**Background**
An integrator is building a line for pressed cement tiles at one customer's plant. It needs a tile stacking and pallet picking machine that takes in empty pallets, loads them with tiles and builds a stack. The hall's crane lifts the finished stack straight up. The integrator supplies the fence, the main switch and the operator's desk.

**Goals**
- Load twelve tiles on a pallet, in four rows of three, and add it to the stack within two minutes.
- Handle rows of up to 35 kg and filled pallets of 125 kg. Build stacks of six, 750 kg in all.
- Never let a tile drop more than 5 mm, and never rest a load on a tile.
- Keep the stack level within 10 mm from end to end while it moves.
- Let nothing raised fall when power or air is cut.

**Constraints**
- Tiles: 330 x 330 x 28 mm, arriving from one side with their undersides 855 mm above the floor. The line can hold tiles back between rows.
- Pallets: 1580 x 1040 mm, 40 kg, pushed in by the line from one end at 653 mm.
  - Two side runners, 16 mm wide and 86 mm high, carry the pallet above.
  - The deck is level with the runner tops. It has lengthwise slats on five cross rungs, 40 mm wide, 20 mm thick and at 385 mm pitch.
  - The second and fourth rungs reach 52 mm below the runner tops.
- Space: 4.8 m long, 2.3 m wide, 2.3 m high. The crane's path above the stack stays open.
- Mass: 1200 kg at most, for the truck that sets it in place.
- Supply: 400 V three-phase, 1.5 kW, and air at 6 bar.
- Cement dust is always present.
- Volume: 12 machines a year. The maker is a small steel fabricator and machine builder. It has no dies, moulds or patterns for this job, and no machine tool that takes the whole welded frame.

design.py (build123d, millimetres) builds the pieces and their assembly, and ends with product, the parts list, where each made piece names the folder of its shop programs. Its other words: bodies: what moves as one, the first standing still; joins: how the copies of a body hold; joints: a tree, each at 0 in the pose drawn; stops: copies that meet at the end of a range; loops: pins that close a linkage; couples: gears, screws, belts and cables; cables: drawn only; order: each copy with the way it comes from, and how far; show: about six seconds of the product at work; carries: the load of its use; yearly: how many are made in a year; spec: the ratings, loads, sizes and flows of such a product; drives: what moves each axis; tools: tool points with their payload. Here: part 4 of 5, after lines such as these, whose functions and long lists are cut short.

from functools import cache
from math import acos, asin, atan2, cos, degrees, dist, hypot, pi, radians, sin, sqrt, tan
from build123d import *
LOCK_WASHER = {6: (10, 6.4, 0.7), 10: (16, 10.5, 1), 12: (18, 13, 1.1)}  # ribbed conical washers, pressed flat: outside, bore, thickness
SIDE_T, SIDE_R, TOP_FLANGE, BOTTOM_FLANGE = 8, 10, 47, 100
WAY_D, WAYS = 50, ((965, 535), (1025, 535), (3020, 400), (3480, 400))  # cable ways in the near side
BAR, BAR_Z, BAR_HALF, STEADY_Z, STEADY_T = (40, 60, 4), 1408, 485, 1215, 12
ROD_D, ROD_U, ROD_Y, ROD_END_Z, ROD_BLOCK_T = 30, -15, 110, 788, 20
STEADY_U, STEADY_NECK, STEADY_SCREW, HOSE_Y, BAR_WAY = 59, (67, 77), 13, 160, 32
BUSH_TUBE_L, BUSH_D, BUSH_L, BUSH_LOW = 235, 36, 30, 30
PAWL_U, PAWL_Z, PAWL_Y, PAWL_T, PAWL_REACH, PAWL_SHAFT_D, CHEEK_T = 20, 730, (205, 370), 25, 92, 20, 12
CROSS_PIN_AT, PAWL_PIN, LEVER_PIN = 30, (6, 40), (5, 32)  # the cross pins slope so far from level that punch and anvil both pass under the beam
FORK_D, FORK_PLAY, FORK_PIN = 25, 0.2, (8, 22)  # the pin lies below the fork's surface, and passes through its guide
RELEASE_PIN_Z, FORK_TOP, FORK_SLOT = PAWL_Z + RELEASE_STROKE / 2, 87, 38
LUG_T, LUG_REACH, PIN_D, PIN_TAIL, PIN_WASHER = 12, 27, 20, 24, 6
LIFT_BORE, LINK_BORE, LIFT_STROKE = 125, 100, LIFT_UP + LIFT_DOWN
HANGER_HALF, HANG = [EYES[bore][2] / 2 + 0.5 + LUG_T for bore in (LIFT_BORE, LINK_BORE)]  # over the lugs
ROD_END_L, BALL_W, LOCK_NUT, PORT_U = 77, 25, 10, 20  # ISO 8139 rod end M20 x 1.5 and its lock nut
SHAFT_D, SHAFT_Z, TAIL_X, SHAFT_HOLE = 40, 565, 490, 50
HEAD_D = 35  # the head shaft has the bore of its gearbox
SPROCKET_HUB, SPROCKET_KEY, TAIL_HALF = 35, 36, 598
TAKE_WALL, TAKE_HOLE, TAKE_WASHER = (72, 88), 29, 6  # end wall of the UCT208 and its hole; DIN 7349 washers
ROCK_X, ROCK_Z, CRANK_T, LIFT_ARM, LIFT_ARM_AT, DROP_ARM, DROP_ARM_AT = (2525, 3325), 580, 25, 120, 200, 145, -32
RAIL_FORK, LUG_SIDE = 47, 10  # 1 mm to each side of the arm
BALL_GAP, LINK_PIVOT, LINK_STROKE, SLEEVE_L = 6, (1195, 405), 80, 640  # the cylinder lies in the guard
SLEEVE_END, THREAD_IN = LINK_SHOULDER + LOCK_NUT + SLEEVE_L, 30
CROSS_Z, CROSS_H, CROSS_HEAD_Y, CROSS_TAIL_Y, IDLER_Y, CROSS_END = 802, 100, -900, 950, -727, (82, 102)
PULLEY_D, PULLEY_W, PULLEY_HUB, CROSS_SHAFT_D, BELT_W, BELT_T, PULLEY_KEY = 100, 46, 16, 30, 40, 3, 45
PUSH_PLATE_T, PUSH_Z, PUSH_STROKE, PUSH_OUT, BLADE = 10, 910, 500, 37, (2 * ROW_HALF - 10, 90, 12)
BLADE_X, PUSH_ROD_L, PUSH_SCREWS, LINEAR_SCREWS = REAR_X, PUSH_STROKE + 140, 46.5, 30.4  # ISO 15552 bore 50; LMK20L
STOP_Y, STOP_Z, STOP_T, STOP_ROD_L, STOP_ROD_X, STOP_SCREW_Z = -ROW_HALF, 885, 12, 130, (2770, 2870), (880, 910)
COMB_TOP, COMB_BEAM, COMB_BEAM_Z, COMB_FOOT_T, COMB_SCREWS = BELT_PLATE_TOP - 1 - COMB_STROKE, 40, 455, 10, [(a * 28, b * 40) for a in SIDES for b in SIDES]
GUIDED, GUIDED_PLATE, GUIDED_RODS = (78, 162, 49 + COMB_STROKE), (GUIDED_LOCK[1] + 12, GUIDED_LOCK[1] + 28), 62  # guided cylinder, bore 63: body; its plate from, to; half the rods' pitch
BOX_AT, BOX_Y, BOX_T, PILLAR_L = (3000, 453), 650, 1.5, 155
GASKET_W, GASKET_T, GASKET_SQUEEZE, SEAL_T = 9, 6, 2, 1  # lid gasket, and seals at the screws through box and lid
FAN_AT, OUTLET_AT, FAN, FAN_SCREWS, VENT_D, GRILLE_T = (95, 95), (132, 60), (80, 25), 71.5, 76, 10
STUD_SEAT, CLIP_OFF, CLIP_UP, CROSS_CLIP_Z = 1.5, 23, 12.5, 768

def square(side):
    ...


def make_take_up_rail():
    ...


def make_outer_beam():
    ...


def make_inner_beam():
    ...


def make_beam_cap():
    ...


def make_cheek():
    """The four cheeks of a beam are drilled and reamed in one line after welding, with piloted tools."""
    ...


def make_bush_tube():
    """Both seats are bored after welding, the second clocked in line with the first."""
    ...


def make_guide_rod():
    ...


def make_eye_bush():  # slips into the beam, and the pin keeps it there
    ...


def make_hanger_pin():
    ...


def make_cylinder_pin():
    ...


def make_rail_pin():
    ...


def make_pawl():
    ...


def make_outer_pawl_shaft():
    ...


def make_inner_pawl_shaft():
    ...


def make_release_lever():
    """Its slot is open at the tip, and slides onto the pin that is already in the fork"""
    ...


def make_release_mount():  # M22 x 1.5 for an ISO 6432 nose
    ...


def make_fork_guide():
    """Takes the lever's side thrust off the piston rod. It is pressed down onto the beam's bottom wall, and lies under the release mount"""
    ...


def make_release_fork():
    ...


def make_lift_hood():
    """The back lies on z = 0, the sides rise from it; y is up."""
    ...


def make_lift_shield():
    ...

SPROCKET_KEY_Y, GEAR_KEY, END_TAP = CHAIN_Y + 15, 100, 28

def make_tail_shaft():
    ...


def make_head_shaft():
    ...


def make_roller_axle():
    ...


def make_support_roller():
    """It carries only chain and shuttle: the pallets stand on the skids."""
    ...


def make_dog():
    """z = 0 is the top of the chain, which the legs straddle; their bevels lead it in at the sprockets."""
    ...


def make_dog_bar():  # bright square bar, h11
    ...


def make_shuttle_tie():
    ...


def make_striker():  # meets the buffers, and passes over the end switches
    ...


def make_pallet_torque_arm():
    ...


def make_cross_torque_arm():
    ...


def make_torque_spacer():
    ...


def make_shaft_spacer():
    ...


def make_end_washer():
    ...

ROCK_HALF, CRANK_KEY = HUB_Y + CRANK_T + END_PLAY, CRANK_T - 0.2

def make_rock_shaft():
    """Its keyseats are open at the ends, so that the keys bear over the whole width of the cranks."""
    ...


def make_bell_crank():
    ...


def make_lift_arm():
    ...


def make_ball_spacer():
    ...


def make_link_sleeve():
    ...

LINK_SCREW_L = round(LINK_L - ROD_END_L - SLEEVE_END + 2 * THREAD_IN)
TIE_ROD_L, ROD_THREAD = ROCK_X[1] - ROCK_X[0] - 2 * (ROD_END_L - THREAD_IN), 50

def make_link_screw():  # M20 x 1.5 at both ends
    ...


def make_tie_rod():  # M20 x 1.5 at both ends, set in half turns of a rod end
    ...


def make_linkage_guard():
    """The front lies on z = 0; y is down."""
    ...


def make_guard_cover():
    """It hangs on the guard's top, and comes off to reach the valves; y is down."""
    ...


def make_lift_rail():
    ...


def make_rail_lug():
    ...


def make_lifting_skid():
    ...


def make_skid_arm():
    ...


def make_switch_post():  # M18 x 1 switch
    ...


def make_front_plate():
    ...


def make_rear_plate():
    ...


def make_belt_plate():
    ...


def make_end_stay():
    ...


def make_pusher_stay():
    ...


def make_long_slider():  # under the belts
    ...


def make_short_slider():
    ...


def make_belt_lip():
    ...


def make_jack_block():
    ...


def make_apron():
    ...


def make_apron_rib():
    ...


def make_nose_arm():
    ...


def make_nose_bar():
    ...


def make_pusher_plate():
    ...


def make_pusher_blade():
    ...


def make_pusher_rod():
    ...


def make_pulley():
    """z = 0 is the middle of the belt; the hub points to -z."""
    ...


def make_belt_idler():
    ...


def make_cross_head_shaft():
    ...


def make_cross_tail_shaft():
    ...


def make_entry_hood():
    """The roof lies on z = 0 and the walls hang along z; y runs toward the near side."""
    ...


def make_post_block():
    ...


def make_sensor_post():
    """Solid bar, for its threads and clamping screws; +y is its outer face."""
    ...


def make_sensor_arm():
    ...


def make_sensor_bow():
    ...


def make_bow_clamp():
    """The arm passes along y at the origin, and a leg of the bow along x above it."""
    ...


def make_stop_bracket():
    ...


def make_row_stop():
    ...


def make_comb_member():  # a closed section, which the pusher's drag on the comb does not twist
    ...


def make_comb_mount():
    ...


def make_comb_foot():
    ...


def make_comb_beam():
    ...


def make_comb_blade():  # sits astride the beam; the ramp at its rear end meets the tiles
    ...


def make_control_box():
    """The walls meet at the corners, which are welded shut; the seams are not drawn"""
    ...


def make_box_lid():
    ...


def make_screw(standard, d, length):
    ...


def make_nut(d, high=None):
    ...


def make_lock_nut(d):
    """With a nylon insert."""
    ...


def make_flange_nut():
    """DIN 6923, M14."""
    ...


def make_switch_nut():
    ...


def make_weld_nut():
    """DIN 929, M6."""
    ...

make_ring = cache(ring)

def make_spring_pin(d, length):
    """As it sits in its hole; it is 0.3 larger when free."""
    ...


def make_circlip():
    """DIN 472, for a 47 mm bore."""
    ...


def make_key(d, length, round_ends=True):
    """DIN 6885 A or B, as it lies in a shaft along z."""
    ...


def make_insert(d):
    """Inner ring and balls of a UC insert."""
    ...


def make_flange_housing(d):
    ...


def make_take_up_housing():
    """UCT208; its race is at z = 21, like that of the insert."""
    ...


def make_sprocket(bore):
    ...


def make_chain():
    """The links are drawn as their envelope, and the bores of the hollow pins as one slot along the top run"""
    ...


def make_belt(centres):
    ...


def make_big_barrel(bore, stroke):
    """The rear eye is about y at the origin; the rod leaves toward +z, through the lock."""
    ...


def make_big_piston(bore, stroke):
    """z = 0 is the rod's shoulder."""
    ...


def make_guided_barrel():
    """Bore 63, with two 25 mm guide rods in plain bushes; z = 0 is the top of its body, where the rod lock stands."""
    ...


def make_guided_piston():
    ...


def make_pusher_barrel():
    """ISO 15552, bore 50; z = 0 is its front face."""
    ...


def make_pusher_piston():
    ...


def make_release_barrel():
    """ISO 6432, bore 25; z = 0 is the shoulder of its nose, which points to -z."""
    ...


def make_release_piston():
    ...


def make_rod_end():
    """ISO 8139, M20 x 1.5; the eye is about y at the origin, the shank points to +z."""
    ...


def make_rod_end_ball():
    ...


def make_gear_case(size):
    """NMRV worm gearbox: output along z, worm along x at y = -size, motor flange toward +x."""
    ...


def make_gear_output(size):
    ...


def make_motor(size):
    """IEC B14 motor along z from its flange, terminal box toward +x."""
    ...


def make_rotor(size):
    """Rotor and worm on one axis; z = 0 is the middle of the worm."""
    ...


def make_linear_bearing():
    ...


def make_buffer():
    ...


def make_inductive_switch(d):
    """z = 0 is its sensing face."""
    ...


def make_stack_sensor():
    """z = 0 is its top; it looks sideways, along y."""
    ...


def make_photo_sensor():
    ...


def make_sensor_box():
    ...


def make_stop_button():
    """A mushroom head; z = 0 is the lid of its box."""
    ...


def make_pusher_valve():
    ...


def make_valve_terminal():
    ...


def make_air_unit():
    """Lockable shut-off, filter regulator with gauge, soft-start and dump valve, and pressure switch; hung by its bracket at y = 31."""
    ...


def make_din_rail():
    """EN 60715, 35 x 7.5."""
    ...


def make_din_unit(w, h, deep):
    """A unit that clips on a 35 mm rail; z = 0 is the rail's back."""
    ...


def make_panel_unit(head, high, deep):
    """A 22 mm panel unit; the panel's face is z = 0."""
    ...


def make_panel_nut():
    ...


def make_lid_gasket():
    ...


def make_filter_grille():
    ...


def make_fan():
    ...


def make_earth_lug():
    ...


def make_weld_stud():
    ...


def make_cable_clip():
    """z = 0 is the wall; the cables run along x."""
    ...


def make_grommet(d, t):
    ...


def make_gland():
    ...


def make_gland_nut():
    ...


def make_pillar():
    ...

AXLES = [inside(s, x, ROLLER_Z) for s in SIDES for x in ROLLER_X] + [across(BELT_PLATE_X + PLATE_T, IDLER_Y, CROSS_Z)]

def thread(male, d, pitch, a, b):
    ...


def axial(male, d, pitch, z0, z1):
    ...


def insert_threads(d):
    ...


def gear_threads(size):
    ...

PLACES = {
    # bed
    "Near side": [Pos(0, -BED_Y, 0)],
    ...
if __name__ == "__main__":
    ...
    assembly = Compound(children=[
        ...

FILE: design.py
        *[place * make_big_barrel(LIFT_BORE, LIFT_STROKE) for place in PLACES["Lift cylinder"]],  # Lift cylinder
        *[place * make_big_piston(LIFT_BORE, LIFT_STROKE) for place in PLACES["Lift piston"]],  # Lift piston
        *[place * make_rod_end() for place in PLACES["Rod end"]],  # Rod end
        *[place * make_rod_end_ball() for place in PLACES["Rod end ball"]],  # Rod end ball
        *[place * make_nut(20, 10) for place in PLACES["Lock nut"]],  # Lock nut
        *[place * make_hanger_pin() for place in PLACES["Hanger pin"]],  # Hanger pin
        *[place * make_cylinder_pin() for place in PLACES["Cylinder pin"]],  # Cylinder pin
        *[place * make_ring(30, 13, PIN_WASHER, 0) for place in PLACES["Pin washer"]],  # Pin washer
        *[place * make_lock_nut(12) for place in PLACES["Pin nut"]],  # Pin nut
        *[place * make_guide_rod() for place in PLACES["Guide rod"]],  # Guide rod
        *[place * make_screw("ISO4762", 16, 45) for place in PLACES["Guide rod screw"]],  # Guide rod screw
        *[place * make_outer_beam() for place in PLACES["Outer beam"]],  # Outer beam
        *[place * make_inner_beam() for place in PLACES["Inner beam"]],  # Inner beam
        *[place * make_beam_cap() for place in PLACES["Beam cap"]],  # Beam cap
        *[place * make_cheek() for place in PLACES["Cheek"]],  # Cheek
        *[place * make_ring(24.04, PAWL_SHAFT_D + 0.08, CHEEK_T) for place in PLACES["Pawl bush"]],  # Pawl bush
        *[place * make_bush_tube() for place in PLACES["Bush tube"]],  # Bush tube
        *[place * make_ring(BUSH_D + 0.05, ROD_D + 0.12, BUSH_L) for place in PLACES["Guide bush"]],  # Guide bush
        *[place * make_eye_bush() for place in PLACES["Eye bush"]],  # Eye bush
        *[place * make_pawl() for place in PLACES["Pawl"]],  # Pawl
        *[place * make_outer_pawl_shaft() for place in PLACES["Outer pawl shaft"]],  # Outer pawl shaft
        *[place * make_inner_pawl_shaft() for place in PLACES["Inner pawl shaft"]],  # Inner pawl shaft
        *[place * make_spring_pin(*PAWL_PIN) for place in PLACES["Pawl pin"]],  # Pawl pin
        *[place * make_release_lever() for place in PLACES["Release lever"]],  # Release lever
        *[place * make_spring_pin(*LEVER_PIN) for place in PLACES["Lever pin"]],  # Lever pin
        *[place * make_fork_guide() for place in PLACES["Fork guide"]],  # Fork guide
        *[place * make_release_mount() for place in PLACES["Release mount"]],  # Release mount
        *[place * make_screw("ISO4762", 5, 25) for place in PLACES["Mount screw"]],  # Mount screw
        *[place * make_release_barrel() for place in PLACES["Release cylinder"]],  # Release cylinder
        *[place * make_release_piston() for place in PLACES["Release piston"]],  # Release piston
        *[place * make_release_fork() for place in PLACES["Release fork"]],  # Release fork
        *[place * make_nut(10, 5) for place in PLACES["Fork nut"]],  # Fork nut
        *[place * make_spring_pin(*FORK_PIN) for place in PLACES["Fork pin"]],  # Fork pin
        *[place * make_lift_hood() for place in PLACES["Lift hood"]],  # Lift hood
        *[place * make_screw("ISO4017", 8, 12) for place in PLACES["Hood screw"]],  # Hood screw
        *[place * make_lift_shield() for place in PLACES["Lift shield"]],  # Lift shield
        *[place * make_screw("ISO4762", 5, 10) for place in PLACES["Shield screw"]],  # Shield screw
        *[place * make_tail_shaft() for place in PLACES["Tail shaft"]],  # Tail shaft
        *[place * make_head_shaft() for place in PLACES["Head shaft"]],  # Head shaft
        *[place * make_sprocket(SHAFT_D) for place in PLACES["Sprocket"]],  # Sprocket
        *[place * make_key(SHAFT_D, SPROCKET_KEY) for place in PLACES["Sprocket key"]],  # Sprocket key
        *[place * make_sprocket(HEAD_D) for place in PLACES["Head sprocket"]],  # Head sprocket
        *[place * make_key(HEAD_D, SPROCKET_KEY) for place in PLACES["Head key"]],  # Head key
        *[place * make_screw("ISO4026", 8, 12) for place in PLACES["Sprocket screw"]],  # Sprocket screw
        *[place * make_chain() for place in PLACES["Chain"]],  # Chain
        *[place * make_take_up_housing() for place in PLACES["Take-up housing"]],  # Take-up housing
        *[place * make_insert(SHAFT_D) for place in PLACES["Take-up insert"]],  # Take-up insert
        *[place * make_take_up_rail() for place in PLACES["Take-up rail"]],  # Take-up rail
        *[place * make_screw("ISO4762", 8, 30) for place in PLACES["Rail screw"]],  # Rail screw
        *[place * make_screw("ROD", 16, 270) for place in PLACES["Take-up screw"]],  # Take-up screw
        *[place * make_nut(16) for place in PLACES["Take-up nut"]],  # Take-up nut
        *[place * make_ring(40, 17, TAKE_WASHER, 0) for place in PLACES["Take-up washer"]],  # Take-up washer
        *[place * make_nut(16, 8) for place in PLACES["Take-up thin nut"]],  # Take-up thin nut
        *[place * make_flange_housing(HEAD_D) for place in PLACES["Head bearing"]],  # Head bearing
        *[place * make_insert(HEAD_D) for place in PLACES["Head insert"]],  # Head insert
        *[place * make_flange_housing(SHAFT_D) for place in PLACES["Bed bearing"]],  # Bed bearing
        *[place * make_insert(SHAFT_D) for place in PLACES["Bed insert"]],  # Bed insert
        *[place * make_screw("ISO4026", 8, 8) for place in PLACES["Insert screw"]],  # Insert screw
        *[place * make_screw("ISO4017", 14, 45) for place in PLACES["Bearing bolt"]],  # Bearing bolt
        *[place * make_lock_nut(14) for place in PLACES["Bearing nut"]],  # Bearing nut
        *[place * make_roller_axle() for place in PLACES["Roller axle"]],  # Roller axle
        *[place * make_ring(*LOCK_WASHER[10], 0) for place in PLACES["Axle lock washer"]],  # Axle lock washer
        *[place * make_screw("ISO7380", 10, 25) for place in PLACES["Axle screw"]],  # Axle screw
        *[place * make_ring(20, 10.5, 2, 0) for place in PLACES["Idler washer"]],  # Idler washer
        *[place * make_support_roller() for place in PLACES["Support roller"]],  # Support roller
        *[place * make_ring(47, 28.7, 14, 0.3) for place in PLACES["Roller bearing"]],  # Roller bearing
        *[place * make_ring(28.6, 20, 14, 0) for place in PLACES["Roller race"]],  # Roller race
        *[place * make_circlip() for place in PLACES["Circlip"]],  # Circlip
        *[place * make_ring(24, 8.4, 2, 0) for place in PLACES["Roller washer"]],  # Roller washer
        *[place * make_screw("ISO4017", 8, 16) for place in PLACES["Roller screw"]],  # Roller screw
        *[place * make_dog_bar() for place in PLACES["Dog bar"]],  # Dog bar
        *[place * make_shuttle_tie() for place in PLACES["Shuttle tie"]],  # Shuttle tie
        *[place * make_striker() for place in PLACES["Striker"]],  # Striker
        *[place * make_dog() for place in PLACES["Dog"]],  # Dog
        *[place * make_screw("ISO4762", 8, 55) for place in PLACES["Dog bolt"]],  # Dog bolt
        *[place * make_lock_nut(8) for place in PLACES["Dog nut"]],  # Dog nut
        *[place * make_screw("ISO4762", 5, 55) for place in PLACES["Chain bolt"]],  # Chain bolt
        *[place * make_lock_nut(5) for place in PLACES["Chain nut"]],  # Chain nut
        *[place * make_buffer() for place in PLACES["Buffer"]],  # Buffer
        *[place * make_inductive_switch(18) for place in PLACES["End switch"]],  # End switch
        *[place * make_switch_nut() for place in PLACES["End switch nut"]],  # End switch nut
        *[place * make_inductive_switch(12) for place in PLACES["Tooth switch"]],  # Tooth switch
        *[place * make_nut(12, 6) for place in PLACES["Tooth switch nut"]],  # Tooth switch nut
        *[place * make_gear_case(90) for place in PLACES["Pallet gearbox"]],  # Pallet gearbox
        *[place * make_motor(90) for place in PLACES["Pallet motor"]],  # Pallet motor
        *[place * make_rotor(90) for place in PLACES["Pallet rotor"]],  # Pallet rotor
        *[place * make_gear_output(90) for place in PLACES["Pallet worm wheel"]],  # Pallet worm wheel
        *[place * make_key(HEAD_D, GEAR_KEY) for place in PLACES["Pallet gear key"]],  # Pallet gear key
        *[place * make_pallet_torque_arm() for place in PLACES["Pallet torque arm"]],  # Pallet torque arm
        *[place * make_screw("ISO4017", 10, 25) for place in PLACES["Pallet arm screw"]],  # Pallet arm screw
        *[place * make_torque_spacer() for place in PLACES["Torque spacer"]],  # Torque spacer
        *[place * make_screw("ISO4017", 12, 90) for place in PLACES["Torque bolt"]],  # Torque bolt
        *[place * make_lock_nut(12) for place in PLACES["Torque nut"]],  # Torque nut
        *[place * make_shaft_spacer() for place in PLACES["Shaft spacer"]],  # Shaft spacer
        *[place * make_end_washer() for place in PLACES["End washer"]],  # End washer
        *[place * make_ring(*LOCK_WASHER[12], 0) for place in PLACES["End lock washer"]],  # End lock washer
        *[place * make_screw("ISO4017", 12, 30) for place in PLACES["End screw"]],  # End screw
        *[place * make_rock_shaft() for place in PLACES["Rock shaft"]],  # Rock shaft
        *[place * make_key(SHAFT_D, CRANK_KEY, False) for place in PLACES["Crank key"]],  # Crank key
        *[place * make_bell_crank() for place in PLACES["Bell crank"]],  # Bell crank
        *[place * make_lift_arm() for place in PLACES["Lift arm"]],  # Lift arm
        *[place * make_screw("ISO4762", 10, 60) for place in PLACES["Pinch screw"]],  # Pinch screw
        *[place * make_ring(24.04, PIN_D + 0.08, CRANK_T) for place in PLACES["Arm bush"]],  # Arm bush
        *[place * make_ball_spacer() for place in PLACES["Ball spacer"]],  # Ball spacer
        *[place * make_screw("ISO4762", 20, 55) for place in PLACES["Eye screw"]],  # Eye screw
        *[place * make_big_barrel(LINK_BORE, LINK_STROKE) for place in PLACES["Link cylinder"]],  # Link cylinder
        *[place * make_big_piston(LINK_BORE, LINK_STROKE) for place in PLACES["Link piston"]],  # Link piston
        *[place * make_link_sleeve() for place in PLACES["Link sleeve"]],  # Link sleeve
        *[place * make_link_screw() for place in PLACES["Link screw"]],  # Link screw
        *[place * make_tie_rod() for place in PLACES["Tie rod"]],  # Tie rod
        *[place * make_linkage_guard() for place in PLACES["Linkage guard"]],  # Linkage guard
        *[place * make_ring(*LOCK_WASHER[6], 0) for place in PLACES["Guard lock washer"]],  # Guard lock washer
        *[place * make_screw("ISO7380", 6, 12) for place in PLACES["Guard screw"]],  # Guard screw
        *[place * make_guard_cover() for place in PLACES["Guard cover"]],  # Guard cover
        *[place * make_screw("ISO7380", 6, 12) for place in PLACES["Cover screw"]],  # Cover screw
        *[place * make_weld_nut() for place in PLACES["Cover nut"]],  # Cover nut
        *[place * make_stack_sensor() for place in PLACES["Stack sensor"]],  # Stack sensor
        *[place * make_switch_nut() for place in PLACES["Stack sensor nut"]],  # Stack sensor nut
        *[place * make_valve_terminal() for place in PLACES["Valve terminal"]],  # Valve terminal
        *[place * make_screw("ISO4762", 6, 20) for place in PLACES["Terminal screw"]],  # Terminal screw
        *[place * make_air_unit() for place in PLACES["Air unit"]],  # Air unit
        *[place * make_screw("ISO4762", 6, 16) for place in PLACES["Air unit screw"]],  # Air unit screw
        *[place * make_lift_rail() for place in PLACES["Lift rail"]],  # Lift rail
        *[place * make_rail_lug() for place in PLACES["Rail lug"]],  # Rail lug
        *[place * make_rail_pin() for place in PLACES["Rail pin"]],  # Rail pin
        *[place * make_skid_arm() for place in PLACES["Skid arm"]],  # Skid arm
        *[place * make_lifting_skid() for place in PLACES["Lifting skid"]],  # Lifting skid
        *[place * make_switch_post() for place in PLACES["Switch post"]],  # Switch post
        *[place * make_front_plate() for place in PLACES["Front plate"]],  # Front plate
        *[place * make_rear_plate() for place in PLACES["Rear plate"]],  # Rear plate
        *[place * make_post_block() for place in PLACES["Post block"]],  # Post block
        *[place * make_belt_plate() for place in PLACES["Belt plate"]],  # Belt plate
        *[place * make_end_stay() for place in PLACES["End stay"]],  # End stay
        *[place * make_pusher_stay() for place in PLACES["Pusher stay"]],  # Pusher stay
        *[place * make_pusher_plate() for place in PLACES["Pusher plate"]],  # Pusher plate
        *[place * make_short_slider() for place in PLACES["Short slider"]],  # Short slider
        *[place * make_long_slider() for place in PLACES["Long slider"]],  # Long slider
        *[place * make_belt_lip() for place in PLACES["Belt lip"]],  # Belt lip
        *[place * make_jack_block() for place in PLACES["Jack block"]],  # Jack block
        *[place * make_screw("ISO4026", 8, 55) for place in PLACES["Jack screw"]],  # Jack screw
        *[place * make_apron() for place in PLACES["Apron"]],  # Apron
        *[place * make_apron_rib() for place in PLACES["Apron rib"]],  # Apron rib
        *[place * make_nose_arm() for place in PLACES["Nose arm"]],  # Nose arm
        *[place * make_nose_bar() for place in PLACES["Nose bar"]],  # Nose bar
        *[place * make_screw("ISO4017", 10, 25) for place in PLACES["Nose screw"]],  # Nose screw
        *[place * make_cross_head_shaft() for place in PLACES["Cross head shaft"]],  # Cross head shaft
        *[place * make_cross_tail_shaft() for place in PLACES["Cross tail shaft"]],  # Cross tail shaft
        *[place * make_pulley() for place in PLACES["Pulley"]],  # Pulley
        *[place * make_key(CROSS_SHAFT_D, PULLEY_KEY) for place in PLACES["Pulley key"]],  # Pulley key
        *[place * make_screw("ISO4026", 8, 12) for place in PLACES["Pulley screw"]],  # Pulley screw
        *[place * make_belt_idler() for place in PLACES["Belt idler"]],  # Belt idler
        *[place * make_belt(CROSS_TAIL_Y - IDLER_Y) for place in PLACES["Short belt"]],  # Short belt
        *[place * make_belt(CROSS_TAIL_Y - CROSS_HEAD_Y) for place in PLACES["Long belt"]],  # Long belt
        *[place * make_flange_housing(CROSS_SHAFT_D) for place in PLACES["Cross bearing"]],  # Cross bearing
        *[place * make_insert(CROSS_SHAFT_D) for place in PLACES["Cross insert"]],  # Cross insert
        *[place * make_screw("ISO4026", 6, 6) for place in PLACES["Cross insert screw"]],  # Cross insert screw
        *[place * make_screw("ISO4017", 14, 35) for place in PLACES["Cross bearing bolt"]],  # Cross bearing bolt
        *[place * make_flange_nut() for place in PLACES["Cross bearing nut"]],  # Cross bearing nut
        *[place * make_gear_case(75) for place in PLACES["Cross gearbox"]],  # Cross gearbox
        *[place * make_motor(75) for place in PLACES["Cross motor"]],  # Cross motor
        *[place * make_rotor(75) for place in PLACES["Cross rotor"]],  # Cross rotor
        *[place * make_gear_output(75) for place in PLACES["Cross worm wheel"]],  # Cross worm wheel
        *[place * make_key(28, 70) for place in PLACES["Cross gear key"]],  # Cross gear key
        *[place * make_cross_torque_arm() for place in PLACES["Cross torque arm"]],  # Cross torque arm
        *[place * make_screw("ISO4017", 8, 25) for place in PLACES["Cross arm screw"]],  # Cross arm screw
        *[place * make_pusher_barrel() for place in PLACES["Pusher cylinder"]],  # Pusher cylinder
        *[place * make_pusher_piston() for place in PLACES["Pusher piston"]],  # Pusher piston
        *[place * make_screw("ISO4762", 8, 25) for place in PLACES["Pusher screw"]],  # Pusher screw
        *[place * make_linear_bearing() for place in PLACES["Linear bearing"]],  # Linear bearing
        *[place * make_screw("ISO4762", 5, 16) for place in PLACES["Linear bearing screw"]],  # Linear bearing screw
        *[place * make_pusher_rod() for place in PLACES["Pusher rod"]],  # Pusher rod
        *[place * make_pusher_blade() for place in PLACES["Pusher blade"]],  # Pusher blade
        *[place * make_screw("ISO10642", 10, 30) for place in PLACES["Blade screw"]],  # Blade screw
        *[place * make_pusher_valve() for place in PLACES["Pusher valve"]],  # Pusher valve
        *[place * make_screw("ISO4762", 5, 35) for place in PLACES["Valve screw"]],  # Valve screw
        *[place * make_entry_hood() for place in PLACES["Entry hood"]],  # Entry hood
        *[place * make_ring(*LOCK_WASHER[6], 0) for place in PLACES["Entry lock washer"]],  # Entry lock washer
        *[place * make_screw("ISO7380", 6, 12) for place in PLACES["Entry screw"]],  # Entry screw
        *[place * make_sensor_post() for place in PLACES["Sensor post"]],  # Sensor post
        *[place * make_screw("ISO4762", 10, 60) for place in PLACES["Post screw"]],  # Post screw
        *[place * make_sensor_arm() for place in PLACES["Sensor arm"]],  # Sensor arm
        *[place * make_screw("ISO4026", 6, 10) for place in PLACES["Arm screw"]],  # Arm screw
        *[place * make_sensor_bow() for place in PLACES["Sensor bow"]],  # Sensor bow
        *[place * make_bow_clamp() for place in PLACES["Bow clamp"]],  # Bow clamp
        *[place * make_screw("ISO4026", 6, 8) for place in PLACES["Bow screw"]],  # Bow screw
        *[place * make_photo_sensor() for place in PLACES["Photo sensor"]],  # Photo sensor
        *[place * make_sensor_box() for place in PLACES["Sensor box"]],  # Sensor box
        *[place * make_stop_button() for place in PLACES["Stop button"]],  # Stop button
        *[place * make_screw("ISO4762", 5, 20) for place in PLACES["Sensor box screw"]],  # Sensor box screw
        *[place * make_stop_bracket() for place in PLACES["Stop bracket"]],  # Stop bracket
        *[place * make_screw("ISO4017", 8, 60) for place in PLACES["Bracket screw"]],  # Bracket screw
        *[place * make_lock_nut(8) for place in PLACES["Bracket nut"]],  # Bracket nut
        *[place * make_row_stop() for place in PLACES["Row stop"]],  # Row stop
        *[place * make_screw("ROD", 12, STOP_ROD_L) for place in PLACES["Stop rod"]],  # Stop rod
        *[place * make_nut(12) for place in PLACES["Stop nut"]],  # Stop nut
        *[place * make_comb_member() for place in PLACES["Comb member"]],  # Comb member
        *[place * make_comb_mount() for place in PLACES["Comb mount"]],  # Comb mount
        *[place * make_guided_barrel() for place in PLACES["Comb cylinder"]],  # Comb cylinder
        *[place * make_guided_piston() for place in PLACES["Comb piston"]],  # Comb piston
        *[place * make_screw("ISO4762", 8, 90) for place in PLACES["Comb cylinder screw"]],  # Comb cylinder screw
        *[place * make_comb_foot() for place in PLACES["Comb foot"]],  # Comb foot
        *[place * make_screw("ISO4762", 8, 25) for place in PLACES["Comb screw"]],  # Comb screw
        *[place * make_comb_beam() for place in PLACES["Comb beam"]],  # Comb beam
        *[place * make_comb_blade() for place in PLACES["Comb blade"]],  # Comb blade
        *[place * make_control_box() for place in PLACES["Control box"]],  # Control box
        *[place * make_ring(14, 8.7, SEAL_T, 0) for place in PLACES["Box seal"]],  # Box seal
        *[place * make_screw("ISO7380", 8, 16) for place in PLACES["Box screw"]],  # Box screw
        *[place * make_box_lid() for place in PLACES["Box lid"]],  # Box lid
        *[place * make_lid_gasket() for place in PLACES["Lid gasket"]],  # Lid gasket
        *[place * make_pillar() for place in PLACES["Lid pillar"]],  # Lid pillar
        *[place * make_ring(10, 5.7, SEAL_T, 0) for place in PLACES["Screw seal"]],  # Screw seal
        *[place * make_screw("ISO7380", 5, 12) for place in PLACES["Pillar screw"]],  # Pillar screw
        *[place * make_screw("ISO7380", 5, 12) for place in PLACES["Lid screw"]],  # Lid screw
        *[place * make_din_rail() for place in PLACES["DIN rail"]],  # DIN rail
        *[place * make_screw("ISO7380", 5, 12) for place in PLACES["DIN screw"]],  # DIN screw
        *[place * make_lock_nut(5) for place in PLACES["DIN nut"]],  # DIN nut
        *[place * make_din_unit(72, 143, 128) for place in PLACES["Inverter"]],  # Inverter
        *[place * make_din_unit(40, 125, 113) for place in PLACES["Power supply"]],  # Power supply
        *[place * make_din_unit(54, 85, 75) for place in PLACES["Breaker"]],  # Breaker
        *[place * make_din_unit(110, 100, 75) for place in PLACES["PLC"]],  # PLC
        *[place * make_din_unit(23, 100, 115) for place in PLACES["Safety relay"]],  # Safety relay
        *[place * make_din_unit(45, 77, 86) for place in PLACES["Contactor"]],  # Contactor
        *[place * make_din_unit(16, 80, 70) for place in PLACES["Brake relay"]],  # Brake relay
        *[place * make_din_unit(50, 56, 45) for place in PLACES["Terminal strip"]],  # Terminal strip
        *[place * make_panel_unit(34, 44, 20) for place in PLACES["Mains inlet"]],  # Mains inlet
        *[place * make_panel_unit(28, 26, 20) for place in PLACES["Fence socket"]],  # Fence socket
        *[place * make_panel_unit(24, 20, 30) for place in PLACES["Pilot lamp"]],  # Pilot lamp
        *[place * make_panel_nut() for place in PLACES["Panel nut"]],  # Panel nut
        *[place * make_fan() for place in PLACES["Fan"]],  # Fan
        *[place * make_filter_grille() for place in PLACES["Filter grille"]],  # Filter grille
        *[place * make_screw("ISO7380", 5, 25) for place in PLACES["Fan screw"]],  # Fan screw
        *[place * make_screw("ISO7380", 5, 20) for place in PLACES["Grille screw"]],  # Grille screw
        *[place * make_lock_nut(5) for place in PLACES["Grille nut"]],  # Grille nut
        *[place * make_weld_stud() for place in PLACES["Earth stud"]],  # Earth stud
        *[place * make_ring(11, 6.4, 1.5, 0) for place in PLACES["Earth lock washer"]],  # Earth lock washer
        *[place * make_earth_lug() for place in PLACES["Earth lug"]],  # Earth lug
        *[place * make_lock_nut(6) for place in PLACES["Earth nut"]],  # Earth nut
        *[place * make_weld_stud() for place in PLACES["Clip stud"]],  # Clip stud
        *[place * make_cable_clip() for place in PLACES["Cable clip"]],  # Cable clip
        *[place * make_lock_nut(6) for place in PLACES["Clip nut"]],  # Clip nut
        *[place * make_grommet(WAY_D, SIDE_T) for place in PLACES["Grommet"]],  # Grommet
        *[place * make_grommet(25, SIDE_T) for place in PLACES["Post grommet"]],  # Post grommet
        *[place * make_grommet(BAR_WAY, BAR[2]) for place in PLACES["Bar grommet"]],  # Bar grommet
        *[place * make_gland() for place in PLACES["Gland"]],  # Gland
        *[place * make_gland_nut() for place in PLACES["Gland nut"]],  # Gland nut
    ])


# ---------------------------------------------------------------- product
S235, S355, C45, DC01, FREE = "mild steel S235", "structural steel S355", "steel C45", "steel DC01", "free-cutting steel 11SMnPb30"
SHAFT, ALU, IRON, BRONZE, BALL_STEEL, PLASTIC = "hardened shaft steel", "aluminium 6061-T6", "cast iron", "sintered bronze", "bearing steel 100Cr6", "PC-ABS V0"
TEAL, CREAM, RED, BLUE, NAVY, BEARING_GREEN = "#4aa5b0 paint", "#d9d6c3 paint", "#c2323c paint", "#2a4aa6 paint", "#173a70 paint", "#33493f paint"
GREY, SILVER, PALE, LIGHT, DARK, ZINC = "#8b8e96 paint", "#b4b7ba paint", "#cbc8be paint", "#cfcbc7 paint", "#45443f paint", "zinc steel"
LIFT_CYLINDER = "compact air cylinder 125x200 with spring-applied rod lock 7500 N, rear eye and position transducer"
LINK_CYLINDER = "compact air cylinder 100x80 with spring-applied rod lock 5000 N, rear eye, throttles and reed switches"
PUSH_CYLINDER = "air cylinder ISO 15552 50x500, cushioned, female rod thread, with throttles and reed switches"
RELEASE_CYLINDER = "air cylinder ISO 6432 25x40, double-acting, extended rod, with two reed switches"
COMB_CYLINDER = "guided air cylinder 63x200 with spring-applied rod lock 1900 N, plain bushes with scrapers, with throttles and reed switches"
STOP_STATION = "control station IP65 with terminals and emergency stop button, two break contacts"
PALLET_MOTOR = "gear motor: worm gearbox NMRV090 60:1 with brake motor IEC 80, 400 V 750 W, 1400 rpm"
CROSS_MOTOR = "gear motor: worm gearbox NMRV075 30:1 with motor IEC 71, 400 V 370 W, 1400 rpm"
ROD_END, TAKE_UP_UNIT = "spherical rod end ISO 8139 M20x1.5", "take-up ball bearing unit UCT208 with set screws"
BED_UNIT, HEAD_UNIT, CROSS_UNIT = [f"flanged ball bearing unit UCFL{size} with set screws" for size in (208, 207, 206)]


def made(folder, material, finish, threads=None):
    return {"folder": folder, "material": material, "finish": finish, **({"threads": threads} if threads else {})}


def bought(name, material, finish, grams=None, threads=None, **more):
    return {"bought": name, "material": material, "finish": finish, **({"grams": grams} if grams else {}), **({"threads": threads} if threads else {}), **more}


def lock_washer(d):
    outside, bore, t = LOCK_WASHER[d]
    return bought(f"ribbed conical lock washer M{d}, {bore}x{outside}x{t}", "spring steel", ZINC)


def each(name, *numbers):
    return [f"{name}-{n}" for n in numbers or range(1, len(PLACES[name]) + 1)]


def share(name, parts, *which):
    """The copies of a piece, dealt into equal parts."""
    size = len(PLACES[name]) // parts
    return [copy for k in which for copy in each(name)[k * size:(k + 1) * size]]


SWITCH_NUT = bought("lock nut M18x1", "brass C360", "nickel", None, [axial(False, 18, 1, 0, 4)])
# Bolts have locking nuts or jam nuts; screws in tapped holes, set screws too, go in with medium-strength thread locker
# Screws that clamp less than their own diameter (roller axles, shaft ends, guard, entry hood) stand on lock washers
PIECES = {
    "Near side": made("near_side", S235, TEAL),
    "Far side": made("far_side", S235, TEAL),
    "Cross member": made("cross_member", S235, TEAL),

    "Arch strip": made("arch_strip", S235, TEAL),
    "Joint plate": made("joint_plate", S235, TEAL),
    "Left leg": made("left_leg", S235, TEAL),
    "Right leg": made("right_leg", S235, TEAL),
    "Foot plate": made("foot_plate", S235, TEAL),
    "Foot channel": made("foot_channel", S235, TEAL),
    "Foot gusset": made("foot_gusset", S235, TEAL),
    "Foot bolt": {"bought": "ISO4017 M12x30"},
    "Foot nut": {"bought": "ISO7040 M12"},
    "Take-up post": made("take_up_post", S235, TEAL),
    "Take-up block": made("take_up_block", S235, TEAL),
    "Stop shelf": made("stop_shelf", S235, TEAL),
    "Buffer post": made("buffer_post", S235, TEAL),
    "Cable duct": made("cable_duct", S235, TEAL),
    "Cylinder bracket": made("cylinder_bracket", S235, TEAL),
    "Rest gusset": made("rest_gusset", S235, TEAL),
    "Rest screw": {"bought": "ISO4017 M10x35"},
    "Rest nut": {"bought": "ISO4032 M10"},
    "Guard post": made("guard_post", S235, TEAL),
    "Guard block": made("guard_block", S235, TEAL),
    "Box standoff": made("box_standoff", S235, TEAL),
    "Air bracket": made("air_bracket", S235, TEAL),
    "End table": made("end_table", S235, DARK),
    "Funnel": made("funnel", S235, DARK),
    "Table screw": {"bought": "ISO7380 M8x20"},
    "Skid lug": made("skid_lug", S235, TEAL),
    "Skid": made("skid", S235, "black paint"),
    "Skid tab": made("skid_tab", S235, "black paint"),
    "Skid bolt": {"bought": "ISO4017 M10x30"},
    "Skid nut": {"bought": "ISO7040 M10"},
    "Near outrigger": made("near_outrigger", S235, TEAL),
    "Far outrigger": made("far_outrigger", S235, TEAL),
    "Joint bolt": {"bought": "ISO4017 M12x50"},
    "Joint nut": {"bought": "ISO7040 M12"},
    "Outer post": made("outer_post", S235, TEAL),
    "Inner post": made("inner_post", S235, TEAL),
    "Post pad": made("post_pad", S235, TEAL),
    "Pad bolt": {"bought": "ISO4017 M10x35"},
    "Pad nut": {"bought": "ISO7040 M10"},
    "Rear guide": made("rear_guide", S235, TEAL),
    "End guide": made("end_guide", S235, TEAL),
    "Front guide": made("front_guide", S235, TEAL),
    "Gate guide": made("gate_guide", S235, TEAL),
    "Rear rail": made("rear_rail", S235, TEAL),
    "Cylinder bar": made("cylinder_bar", S235, TEAL),
    "Hanger lug": made("hanger_lug", S235, TEAL),
    "Cylinder lug": made("cylinder_lug", S235, TEAL),
    "Rod block": made("rod_block", S235, TEAL),
    "Steady plate": made("steady_plate", S235, DARK),
    "Rod steady": made("rod_steady", S235, ZINC),
    "Steady screw": {"bought": "ISO4762 M6x25"},
    "Pallet switch": bought("inductive proximity sensor M18x1, PNP, 24 V, 12 mm", "brass C360", "nickel", 60, [axial(True, 18, 1, 1, 70)]),
    "Pallet switch nut": SWITCH_NUT,
    "Lift cylinder": bought(LIFT_CYLINDER, "aluminium 6063-T6", "aluminium", 9000),
    "Lift piston": bought(LIFT_CYLINDER, C45, "chrome", 3300, [axial(True, 20, 1.5, 0, 40)]),
    "Rod end": bought(ROD_END, C45, ZINC, 330, [axial(False, 20, 1.5, ROD_END_L, ROD_END_L - 35)]),
    "Rod end ball": bought(ROD_END, "bearing steel 100Cr6", "chrome", 80),
    "Lock nut": {"bought": "ISO4035 M20x1.5"},
    "Hanger pin": made("hanger_pin", C45, ZINC, [axial(True, 12, 1.75, -2 * HANGER_HALF - 3.4, -2 * HANGER_HALF - 0.4 - PIN_TAIL)]),
    "Cylinder pin": made("cylinder_pin", C45, ZINC, [axial(True, 12, 1.75, -2 * HANG - 3.4, -2 * HANG - 0.4 - PIN_TAIL)]),
    "Pin washer": bought("heavy washer DIN 7349 M12", S235, ZINC),
    "Pin nut": {"bought": "ISO7040 M12"},
    "Guide rod": made("guide_rod", SHAFT, "chrome"),
    "Guide rod screw": {"bought": "ISO4762 M16x45"},
    "Outer beam": made("outer_beam", S235, GREY),
    "Inner beam": made("inner_beam", S235, GREY),
    "Beam cap": made("beam_cap", S235, GREY),
    "Cheek": made("cheek", S235, GREY),
    "Pawl bush": bought("plain bush 20x24x12, bore E9", BRONZE, "bronze"),
    "Bush tube": made("bush_tube", S235, GREY),
    "Guide bush": bought("plain bush 30x36x30 with wiper, bore D9", BRONZE, "bronze"),
    "Eye bush": made("eye_bush", FREE, ZINC),
    "Pawl": made("pawl", C45, ZINC),
    "Outer pawl shaft": made("outer_pawl_shaft", C45, "steel"),
    "Inner pawl shaft": made("inner_pawl_shaft", C45, "steel"),
    "Pawl pin": bought("coiled spring pin ISO 8750 6x40", "spring steel", "steel"),
    "Release lever": made("release_lever", S355, ZINC),
    "Lever pin": bought("coiled spring pin ISO 8750 5x32", "spring steel", "steel"),
    "Fork guide": made("fork_guide", "acetal (POM)", "black plastic"),
    "Release mount": made("release_mount", S235, ZINC),
    "Mount screw": {"bought": "ISO4762 M5x25"},
    "Release cylinder": bought(RELEASE_CYLINDER, "stainless steel 304", "stainless steel", 230, [axial(True, 22, 1.5, 0, -22)]),
    "Release piston": bought(RELEASE_CYLINDER, C45, "chrome", 90, [axial(True, 10, 1.25, -23, -50)]),
    "Release fork": made("release_fork", FREE, ZINC, [axial(False, 10, 1.25, FORK_TOP + 10, FORK_TOP - 10)]),
    "Fork nut": {"bought": "ISO4035 M10x1.25"},
    "Fork pin": bought("coiled spring pin ISO 8750 8x22", "spring steel", "steel"),
    "Lift hood": made("lift_hood", S235, TEAL),
    "Hood screw": {"bought": "ISO4017 M8x12"},
    "Lift shield": made("lift_shield", S235, TEAL),
    "Shield screw": {"bought": "ISO4762 M5x10"},
    "Tail shaft": made("tail_shaft", C45, "steel"),
    "Head shaft": made("head_shaft", C45, "steel"),
    "Sprocket": bought("sprocket ANSI 60, 27 teeth, bore 40 with keyway", C45, "steel", None, [thread(False, 8, 1.25, [0, 35, 24], [0, 20, 24])]),
    "Sprocket key": bought("parallel key DIN 6885 A 12x8x36", C45, "steel"),
    "Head sprocket": bought("sprocket ANSI 60, 27 teeth, bore 35 with keyway", C45, "steel", None, [thread(False, 8, 1.25, [0, 35, 24], [0, HEAD_D / 2, 24])]),
    "Head key": bought("parallel key DIN 6885 A 10x8x36", C45, "steel"),
    "Sprocket screw": {"bought": "ISO4026 M8x12"},
    "Chain": bought("hollow-pin chain ANSI 60HP, pin bore 5.1, 360 links, with connecting link", C45, "blackened steel", 9300),
    "Take-up housing": bought(TAKE_UP_UNIT, IRON, BEARING_GREEN, 1700),
    "Take-up insert": bought(TAKE_UP_UNIT, BALL_STEEL, "steel", 640, insert_threads(SHAFT_D)),
    "Take-up rail": made("take_up_rail", S235, TEAL),
    "Rail screw": {"bought": "ISO4762 M8x30"},
    "Take-up screw": {"bought": "ROD M16x270"},
    "Take-up nut": {"bought": "ISO4032 M16"},
    "Take-up washer": bought("heavy washer DIN 7349 M16", S235, ZINC),
    "Take-up thin nut": {"bought": "ISO4035 M16"},
    "Head bearing": bought(HEAD_UNIT, IRON, BEARING_GREEN, 750),
    "Head insert": bought(HEAD_UNIT, BALL_STEEL, "steel", 480, insert_threads(HEAD_D)),
    "Bed bearing": bought(BED_UNIT, IRON, BEARING_GREEN, 950),
    "Bed insert": bought(BED_UNIT, BALL_STEEL, "steel", 640, insert_threads(SHAFT_D)),
    "Insert screw": {"bought": "ISO4026 M8x8"},
    "Bearing bolt": {"bought": "ISO4017 M14x45"},
    "Bearing nut": {"bought": "ISO7040 M14"},
    "Roller axle": made("roller_axle", FREE, ZINC),
    "Axle lock washer": lock_washer(10),
    "Axle screw": {"bought": "ISO7380 M10x25"},
    "Idler washer": {"bought": "ISO7089 M10"},
    "Support roller": made("support_roller", FREE, "blackened steel"),
    "Roller bearing": {"bought": "BEARING 6204"},
    "Roller race": {"bought": "BEARING 6204"},
    "Circlip": bought("circlip for bores DIN 472 47x1.75", "spring steel", "blackened steel", flexible=True),
    "Roller washer": bought("large washer ISO 7093 M8", S235, ZINC),
    "Roller screw": {"bought": "ISO4017 M8x16"},
    "Dog bar": made("dog_bar", S355, "black paint"),
    "Shuttle tie": made("shuttle_tie", S235, "black paint"),
    "Striker": made("striker", S235, "black paint"),
    "Dog": made("dog", C45, RED),
    "Dog bolt": {"bought": "ISO4762 M8x55"},
    "Dog nut": {"bought": "ISO7040 M8"},
    "Chain bolt": {"bought": "ISO4762 M5x55"},
    "Chain nut": {"bought": "ISO7040 M5"},
    "Buffer": bought("rubber buffer 50x20 with M10 stud", "rubber NR", "black rubber", 85, [axial(True, 10, 1.5, 0, -12)]),
    "End switch": bought("inductive proximity sensor M18x1, PNP, 24 V, 8 mm", "brass C360", "nickel", 60, [axial(True, 18, 1, 1, 70)]),
    "End switch nut": SWITCH_NUT,
    "Tooth switch": bought("inductive proximity sensor M12x1, PNP, 24 V, 4 mm", "brass C360", "nickel", 30, [axial(True, 12, 1, 1, 70)]),
    "Tooth switch nut": {"bought": "ISO4035 M12x1"},
    "Pallet gearbox": bought(PALLET_MOTOR, "aluminium A380", NAVY, 8000, gear_threads(90)),
    "Pallet motor": bought(PALLET_MOTOR, "aluminium A380", NAVY, 11000),
    "Pallet rotor": bought(PALLET_MOTOR, C45, "steel", 4000),
    "Pallet worm wheel": bought(PALLET_MOTOR, "phosphor bronze", "steel", 4000),
    "Pallet gear key": bought("parallel key DIN 6885 A 10x8x100", C45, "steel"),
    "Pallet torque arm": made("pallet_torque_arm", S235, ZINC),
    "Pallet arm screw": {"bought": "ISO4017 M10x25"},
    "Torque spacer": made("torque_spacer", FREE, ZINC),
    "Torque bolt": {"bought": "ISO4017 M12x90"},
    "Torque nut": {"bought": "ISO7040 M12"},
    "Shaft spacer": made("shaft_spacer", FREE, ZINC),
    "End washer": made("end_washer", S235, ZINC),
    "End lock washer": lock_washer(12),
    "End screw": {"bought": "ISO4017 M12x30"},
    "Rock shaft": made("rock_shaft", C45, "steel"),
    "Crank key": bought("parallel key DIN 6885 B 12x8x25", C45, "steel"),
    "Bell crank": made("bell_crank", S355, ZINC),
    "Lift arm": made("lift_arm", S355, ZINC),
    "Pinch screw": {"bought": "ISO4762 M10x60"},
    "Arm bush": bought("plain bush 20x24x25, bore E9", BRONZE, "bronze"),
    "Ball spacer": made("ball_spacer", FREE, ZINC),
    "Eye screw": {"bought": "ISO4762 M20x55"},
    "Link cylinder": bought(LINK_CYLINDER, "aluminium 6063-T6", "aluminium", 5000),
    "Link piston": bought(LINK_CYLINDER, C45, "chrome", 1600, [axial(True, 20, 1.5, 0, 40)]),
    "Link sleeve": made("link_sleeve", FREE, ZINC, [axial(False, 20, 1.5, 0, THREAD_IN + 15), axial(False, 20, 1.5, SLEEVE_L, SLEEVE_L - THREAD_IN - 15)]),
    "Link screw": made("link_screw", C45, ZINC, [axial(True, 20, 1.5, 0, ROD_THREAD), axial(True, 20, 1.5, LINK_SCREW_L, LINK_SCREW_L - ROD_THREAD)]),
    "Tie rod": made("tie_rod", C45, ZINC),
    "Linkage guard": made("linkage_guard", DC01, CREAM),
    "Guard lock washer": lock_washer(6),
    "Guard screw": {"bought": "ISO7380 M6x12"},
    "Guard cover": made("guard_cover", DC01, CREAM),
    "Cover screw": {"bought": "ISO7380 M6x12"},
    "Cover nut": bought("hexagon weld nut DIN 929 M6", S235, "steel", None, [axial(False, 6, 1, 0, 5)]),
    "Stack sensor": bought("diffuse photoelectric sensor M18x1, right-angle head, 24 V PNP, with background suppression", "PBT-GF30", "white plastic", 30, [axial(True, 18, 1, -20, -80)]),
    "Stack sensor nut": SWITCH_NUT,
    "Valve terminal": bought("valve terminal 24 V on a fieldbus: two proportional 5/3 valves, four 5/3 and two 3/2 solenoid valves, 16 sensor and two analogue inputs", "aluminium 6063-T6", "aluminium", 2600),
    "Terminal screw": {"bought": "ISO4762 M6x20"},
    "Air unit": bought("air service unit G1/2: lockable shut-off, filter, regulator 6 bar, gauge, soft-start and dump valve 24 V 2 W, pressure switch", "aluminium A380", GREY, 1800),
    "Air unit screw": {"bought": "ISO4762 M6x16"},
    "Lift rail": made("lift_rail", S235, PALE),
    "Rail lug": made("rail_lug", S235, PALE),
    "Rail pin": made("rail_pin", C45, ZINC, [axial(True, 12, 1.75, -RAIL_FORK - 3.4, -RAIL_FORK - 0.4 - PIN_TAIL)]),
    "Skid arm": made("skid_arm", S235, PALE),
    "Lifting skid": made("lifting_skid", S235, PALE),
    "Switch post": made("switch_post", S235, PALE),
    "Front plate": made("front_plate", S235, SILVER),
    "Rear plate": made("rear_plate", S235, SILVER),
    "Post block": made("post_block", S235, SILVER),
    "Belt plate": made("belt_plate", S235, SILVER),
    "End stay": made("end_stay", S235, SILVER),
    "Pusher stay": made("pusher_stay", S235, SILVER),
    "Pusher plate": made("pusher_plate", S235, SILVER),
    "Short slider": made("short_slider", S235, SILVER),
    "Long slider": made("long_slider", S235, SILVER),
    "Belt lip": made("belt_lip", S235, SILVER),
    "Jack block": made("jack_block", S235, SILVER),
    "Jack screw": {"bought": "ISO4026 M8x55"},
    "Apron": made("apron", S235, SILVER),
    "Apron rib": made("apron_rib", S235, SILVER),
    "Nose arm": made("nose_arm", S235, SILVER),
    "Nose bar": made("nose_bar", S235, "#e9e9e6 paint"),
    "Nose screw": {"bought": "ISO4017 M10x25"},
    "Cross head shaft": made("cross_head_shaft", C45, "steel"),
    "Cross tail shaft": made("cross_tail_shaft", C45, "steel"),
    "Pulley": made("pulley", ALU, "aluminium"),
    "Pulley key": bought("parallel key DIN 6885 A 8x7x45", C45, "steel"),
    "Pulley screw": {"bought": "ISO4026 M8x12"},
    "Belt idler": made("belt_idler", ALU, "aluminium"),
    "Short belt": bought("flat conveyor belt 40x3x3680, closed with a hinged fastener", "rubber NBR", "black rubber"),
    "Long belt": bought("flat conveyor belt 40x3x4020, closed with a hinged fastener", "rubber NBR", "#55575a rubber"),
    "Cross bearing": bought(CROSS_UNIT, IRON, SILVER, 600),
    "Cross insert": bought(CROSS_UNIT, BALL_STEEL, "steel", 320, insert_threads(CROSS_SHAFT_D)),
    "Cross insert screw": {"bought": "ISO4026 M6x6"},
    "Cross bearing bolt": {"bought": "ISO4017 M14x35"},
    "Cross bearing nut": bought("serrated flange nut DIN 6923 M14", C45, ZINC, None, [axial(False, 14, 2, 0, 14)]),
    "Cross gearbox": bought(CROSS_MOTOR, "aluminium A380", BLUE, 5500, gear_threads(75)),
    "Cross motor": bought(CROSS_MOTOR, "aluminium A380", "#1d4a66 paint", 4800),
    "Cross rotor": bought(CROSS_MOTOR, C45, "steel", 2400),
    "Cross worm wheel": bought(CROSS_MOTOR, "phosphor bronze", "steel", 2600),
    "Cross gear key": bought("parallel key DIN 6885 A 8x7x70", C45, "steel"),
    "Cross torque arm": made("cross_torque_arm", S235, BLUE),
    "Cross arm screw": {"bought": "ISO4017 M8x25"},
    "Pusher cylinder": bought(PUSH_CYLINDER, "aluminium 6063-T6", GREY, 2750, [thread(False, 8, 1.25, [*c, 0], [*c, -18]) for c in square(PUSH_SCREWS)]),
    "Pusher piston": bought(PUSH_CYLINDER, C45, "chrome", 1650, [axial(False, 10, 1.5, PUSH_OUT, PUSH_OUT - 24)]),
    "Pusher screw": {"bought": "ISO4762 M8x25"},
    "Linear bearing": bought("flanged plain linear bearing 20 mm with wipers, LMK20L size", BRONZE, "steel", 260),
    "Linear bearing screw": {"bought": "ISO4762 M5x16"},
    "Pusher rod": made("pusher_rod", SHAFT, "chrome"),
    "Pusher blade": made("pusher_blade", ALU, "aluminium"),
    "Blade screw": {"bought": "ISO10642 M10x30"},
    "Pusher valve": bought("solenoid valve 5/2, G1/4, 24 V 2 W", "aluminium 6063-T6", "aluminium", 320),
    "Valve screw": {"bought": "ISO4762 M5x35"},
    "Entry hood": made("entry_hood", DC01, "#2b2d2b paint"),
    "Entry lock washer": lock_washer(6),
    "Entry screw": {"bought": "ISO7380 M6x12"},
    "Sensor post": made("sensor_post", ALU, DARK),
    "Post screw": {"bought": "ISO4762 M10x60"},
    "Sensor arm": made("sensor_arm", FREE, "#77797a paint"),
    "Arm screw": {"bought": "ISO4026 M6x10"},
    "Sensor bow": made("sensor_bow", S235, ZINC),
    "Bow clamp": made("bow_clamp", ALU, "aluminium"),
    "Bow screw": {"bought": "ISO4026 M6x8"},
    "Photo sensor": bought("diffuse photoelectric sensor 24 V PNP with background suppression and rod clamp", "PA6-GF30", "#8a8c8e plastic", 30),
    "Sensor box": bought(STOP_STATION, "aluminium A380", SILVER, 480),
    "Stop button": bought(STOP_STATION, PLASTIC, "#8e2026 plastic", 30),
    "Sensor box screw": {"bought": "ISO4762 M5x20"},
    "Stop bracket": made("stop_bracket", S235, "#5c5e61 paint"),
    "Bracket screw": {"bought": "ISO4017 M8x60"},
    "Bracket nut": {"bought": "ISO7040 M8"},
    "Row stop": made("row_stop", S235, DARK, [thread(False, 12, 1.75, [x, 0, STOP_T], [x, 0, 0]) for x in STOP_ROD_X]),
    "Stop rod": {"bought": "ROD M12x130"},
    "Stop nut": {"bought": "ISO4032 M12"},
    "Comb member": made("comb_member", S235, TEAL),
    "Comb mount": made("comb_mount", S235, TEAL),
    "Comb cylinder": bought(COMB_CYLINDER, "aluminium 6063-T6", "aluminium", 7000),
    "Comb piston": bought(COMB_CYLINDER, C45, "chrome", 4800, [thread(False, 8, 1.25, [*c, GUIDED_PLATE[1]], [*c, GUIDED_PLATE[0]]) for c in COMB_SCREWS]),
    "Comb cylinder screw": {"bought": "ISO4762 M8x90"},
    "Comb foot": made("comb_foot", S235, DARK),
    "Comb screw": {"bought": "ISO4762 M8x25"},
    "Comb beam": made("comb_beam", S235, DARK),
    "Comb blade": made("comb_blade", S235, DARK),
    "Control box": made("control_box", DC01, LIGHT),
    "Box seal": bought("bonded seal washer M8, 8.7x14x1, NBR lip", S235, ZINC),
    "Box screw": {"bought": "ISO7380 M8x16"},
    "Box lid": made("box_lid", DC01, LIGHT),
    "Lid gasket": bought("self-adhesive EPDM foam strip 9x6", "foam", "black rubber"),
    "Lid pillar": bought("hexagon spacer M5x155, female at both ends", "brass C360", "nickel", None, [axial(False, 5, 0.8, 0, 14), axial(False, 5, 0.8, PILLAR_L, PILLAR_L - 14)]),
    "Screw seal": bought("bonded seal washer M5, 5.7x10x1, NBR lip", S235, ZINC),
    "Pillar screw": {"bought": "ISO7380 M5x12"},
    "Lid screw": {"bought": "ISO7380 M5x12"},
    "DIN rail": bought("top-hat rail EN 60715 35x7.5", "galvanised steel DX51D", ZINC),
    "DIN screw": {"bought": "ISO7380 M5x12"},
    "DIN nut": {"bought": "ISO7040 M5"},
    "Inverter": bought("frequency inverter 400 V 0.75 kW 2.3 A with safe torque off", PLASTIC, "#33363a plastic", 1000),
    "Power supply": bought("DIN rail power supply 230 V to 24 V 5 A with fuse", PLASTIC, "#9aa0a4 plastic", 600),
    "Breaker": bought("circuit breaker 400 V, three poles and neutral, C10", PLASTIC, "white plastic", 330),
    "PLC": bought("PLC 24 V, 24 inputs, 16 outputs, fieldbus", PLASTIC, "#4d565e plastic", 450),
    "Safety relay": bought("safety relay 24 V, two channels, manual reset", PLASTIC, "yellow plastic", 190),
    "Contactor": bought("contactor 400 V 9 A, coil 24 V", PLASTIC, "#33363a plastic", 480),
    "Brake relay": bought("relay 24 V with brake rectifier 230 V 1 A", PLASTIC, "#33363a plastic", 70),
    "Terminal strip": bought("terminal blocks 400 V 2.5 mm2 with earth terminal", PLASTIC, "#9aa0a4 plastic", 140),
    "Mains inlet": bought("power connector M23, 400 V 16 A, 3P+N+PE", "brass C360", "nickel", 140, [axial(True, 22, 1.5, -BOX_T, -20)]),
    "Fence socket": bought("signal connector M23, 24 V, 19 poles", "brass C360", "nickel", 70, [axial(True, 22, 1.5, -BOX_T, -20)]),
    "Pilot lamp": bought("pilot lamp 22 mm, LED 24 V", PLASTIC, "#55575a plastic", 30, [axial(True, 22, 1.5, -BOX_T, -30)]),
    "Panel nut": bought("panel nut M22x1.5", "brass C360", "nickel", None, [axial(False, 22, 1.5, 0, 5)]),
    "Fan": bought("fan 80 x 80 x 25, 24 V 3 W", "PBT-GF30", "black plastic", 90, [thread(False, 5, 0.8, [*c, 0], [*c, FAN[1]]) for c in square(FAN_SCREWS)]),
    "Filter grille": bought("filter grille with mat for an 80 mm fan", PLASTIC, "#33363a plastic", 25),
    "Fan screw": {"bought": "ISO7380 M5x25"},
    "Grille screw": {"bought": "ISO7380 M5x20"},
    "Grille nut": {"bought": "ISO7040 M5"},
    "Earth stud": bought("flanged weld stud M6x12", S235, "copper", None, [axial(True, 6, 1, STUD_SEAT, 13.5)]),
    "Earth lock washer": bought("serrated lock washer DIN 6798 A M6", "spring steel", ZINC),
    "Earth lug": bought("ring terminal M6 for 2.5 mm2", "copper", "tin"),
    "Earth nut": {"bought": "ISO7040 M6"},
    "Clip stud": bought("flanged weld stud M6x12", S235, "copper", None, [axial(True, 6, 1, STUD_SEAT, 13.5)]),
    "Cable clip": bought("lined cable clip DIN 3016, 21 mm", "galvanised steel DX51D", ZINC, 12),
    "Clip nut": {"bought": "ISO7040 M6"},
    "Grommet": bought("cable grommet for a 50 mm hole", "rubber EPDM", "black rubber"),
    "Post grommet": bought("cable grommet for a 25 mm hole in 8 mm", "rubber EPDM", "black rubber"),
    "Bar grommet": bought("cable grommet for a 32 mm hole", "rubber EPDM", "black rubber"),
    "Gland": {"bought": "GLAND M16"},
    "Gland nut": bought("gland lock nut M16x1.5", "brass C360", "nickel", None, [axial(False, 16, 1.5, 0, 5)]),
}

ROLLERS = range(1, len(AXLES))
BODIES = {
    "frame": ["Near side-1"],
    "outer lift": [*share("Lift piston", 2, 0), *share("Rod end", 5, 0), *share("Rod end ball", 5, 0), *share("Lock nut", 7, 0), *each("Cylinder pin", 1), *each("Pin washer", 1),
        *each("Pin nut", 1), *each("Outer beam"), *share("Beam cap", 2, 0), *share("Cheek", 2, 0), *share("Pawl bush", 2, 0), *share("Bush tube", 2, 0),
        *share("Guide bush", 2, 0), *share("Eye bush", 2, 0), *share("Release mount", 2, 0), *share("Mount screw", 2, 0), *share("Release cylinder", 2, 0), *each("Lift hood"),
        *each("Hood screw"), *share("Fork guide", 2, 0)],
    "inner lift": [*share("Lift piston", 2, 1), *share("Rod end", 5, 1), *share("Rod end ball", 5, 1), *share("Lock nut", 7, 1), *each("Cylinder pin", 2), *each("Pin washer", 2),
        *each("Pin nut", 2), *each("Inner beam"), *share("Beam cap", 2, 1), *share("Cheek", 2, 1), *share("Pawl bush", 2, 1), *share("Bush tube", 2, 1),
        *share("Guide bush", 2, 1), *share("Eye bush", 2, 1), *share("Release mount", 2, 1), *share("Mount screw", 2, 1), *share("Release cylinder", 2, 1), *each("Lift shield"),
        *each("Shield screw"), *share("Fork guide", 2, 1)],
    "link rod": [*share("Rod end", 5, 2), *share("Lock nut", 7, 2, 5, 6), *each("Link piston"), *each("Link sleeve"), *each("Link screw")],
    "tie rod": [*share("Rod end", 5, 3, 4), *share("Lock nut", 7, 3, 4), *each("Tie rod")],
    "first rocker": [*share("Rod end ball", 5, 2, 3), *share("Bed insert", 2, 0), *share("Insert screw", 4, 2), *share("Pinch screw", 2, 0), *share("End washer", 6, 0, 1),
        *share("End lock washer", 6, 0, 1), *share("End screw", 6, 0, 1), *share("Rock shaft", 2, 0), *share("Crank key", 2, 0), *share("Bell crank", 3, 0, 1), *share("Arm bush", 2, 0),
        *share("Ball spacer", 3, 0, 1), *share("Eye screw", 3, 0, 1)],
    "second rocker": [*share("Rod end ball", 5, 4), *share("Bed insert", 2, 1), *share("Insert screw", 4, 3), *share("Pinch screw", 2, 1), *share("End washer", 6, 2, 3),
        *share("End lock washer", 6, 2, 3), *share("End screw", 6, 2, 3), *share("Rock shaft", 2, 1), *share("Crank key", 2, 1), *share("Bell crank", 3, 2), *each("Lift arm"), *share("Arm bush", 2, 1),
        *share("Ball spacer", 3, 2), *share("Eye screw", 3, 2)],
    "cross unit": [*share("Pin washer", 9, 5, 6, 7, 8), *share("Pin nut", 9, 5, 6, 7, 8), "Roller axle-17", "Axle screw-17", *each("Idler washer"), "Roller race-17", "Roller washer-17",
        "Roller screw-17", *share("Torque spacer", 2, 1), *share("Torque bolt", 2, 1), *share("Torque nut", 2, 1), *each("Lift rail"), *each("Rail lug"), *each("Rail pin"),
        *each("Front plate"), *each("Rear plate"), *each("Post block"), *each("Belt plate"), *each("End stay"), *each("Pusher stay"), *each("Pusher plate"), *each("Short slider"),
        *each("Long slider"), *each("Apron"), *each("Apron rib"), *each("Nose arm"), *each("Nose bar"), *each("Nose screw"), *each("Short belt"), *each("Long belt"),
        *each("Cross bearing"), *each("Cross bearing bolt"), *each("Cross bearing nut"), *each("Cross gearbox"), *each("Cross motor"), *each("Cross torque arm"),
        *each("Cross arm screw"), *each("Pusher cylinder"), *each("Pusher screw"), *each("Linear bearing"), *each("Linear bearing screw"), *each("Pusher valve"),
        *each("Valve screw"), *each("Entry hood"), *each("Entry lock washer"), *each("Entry screw"), *each("Sensor post"), *each("Post screw"), *each("Sensor arm"), *each("Arm screw"), *each("Sensor bow"),
        *each("Bow screw"), *each("Photo sensor"), *each("Sensor box"), *each("Sensor box screw"), *each("Stop bracket"), *each("Bracket screw"), *each("Bracket nut"),
        *each("Row stop"), *each("Stop rod"), *each("Stop nut"), *share("Earth stud", 4, 3), *share("Earth lock washer", 4, 3), *share("Earth lug", 4, 3),
        *share("Earth nut", 4, 3), *share("Clip stud", 7, 6), *share("Cable clip", 7, 6), *share("Clip nut", 7, 6), *each("Skid arm"), *each("Lifting skid"),
        *each("Switch post"), *each("Pallet switch", 1), *each("Pallet switch nut", 1), *each("Belt lip"), *each("Jack block"), *each("Jack screw"), *each("Bow clamp"), *each("Stop button")],
    "outer pawls": [*share("Pawl", 2, 0), *each("Outer pawl shaft"), *share("Pawl pin", 2, 0), *share("Release lever", 2, 0), *share("Lever pin", 2, 0)],
    "inner pawls": [*share("Pawl", 2, 1), *each("Inner pawl shaft"), *share("Pawl pin", 2, 1), *share("Release lever", 2, 1), *share("Lever pin", 2, 1)],
    "outer release": [*share("Release piston", 2, 0), *share("Release fork", 2, 0), *share("Fork nut", 2, 0), *share("Fork pin", 2, 0)],
    "inner release": [*share("Release piston", 2, 1), *share("Release fork", 2, 1), *share("Fork nut", 2, 1), *share("Fork pin", 2, 1)],
    "tail shaft": [*each("Tail shaft"), *each("Sprocket"), *each("Sprocket key"), *share("Sprocket screw", 2, 0), *each("Take-up insert"), *share("Insert screw", 4, 0)],
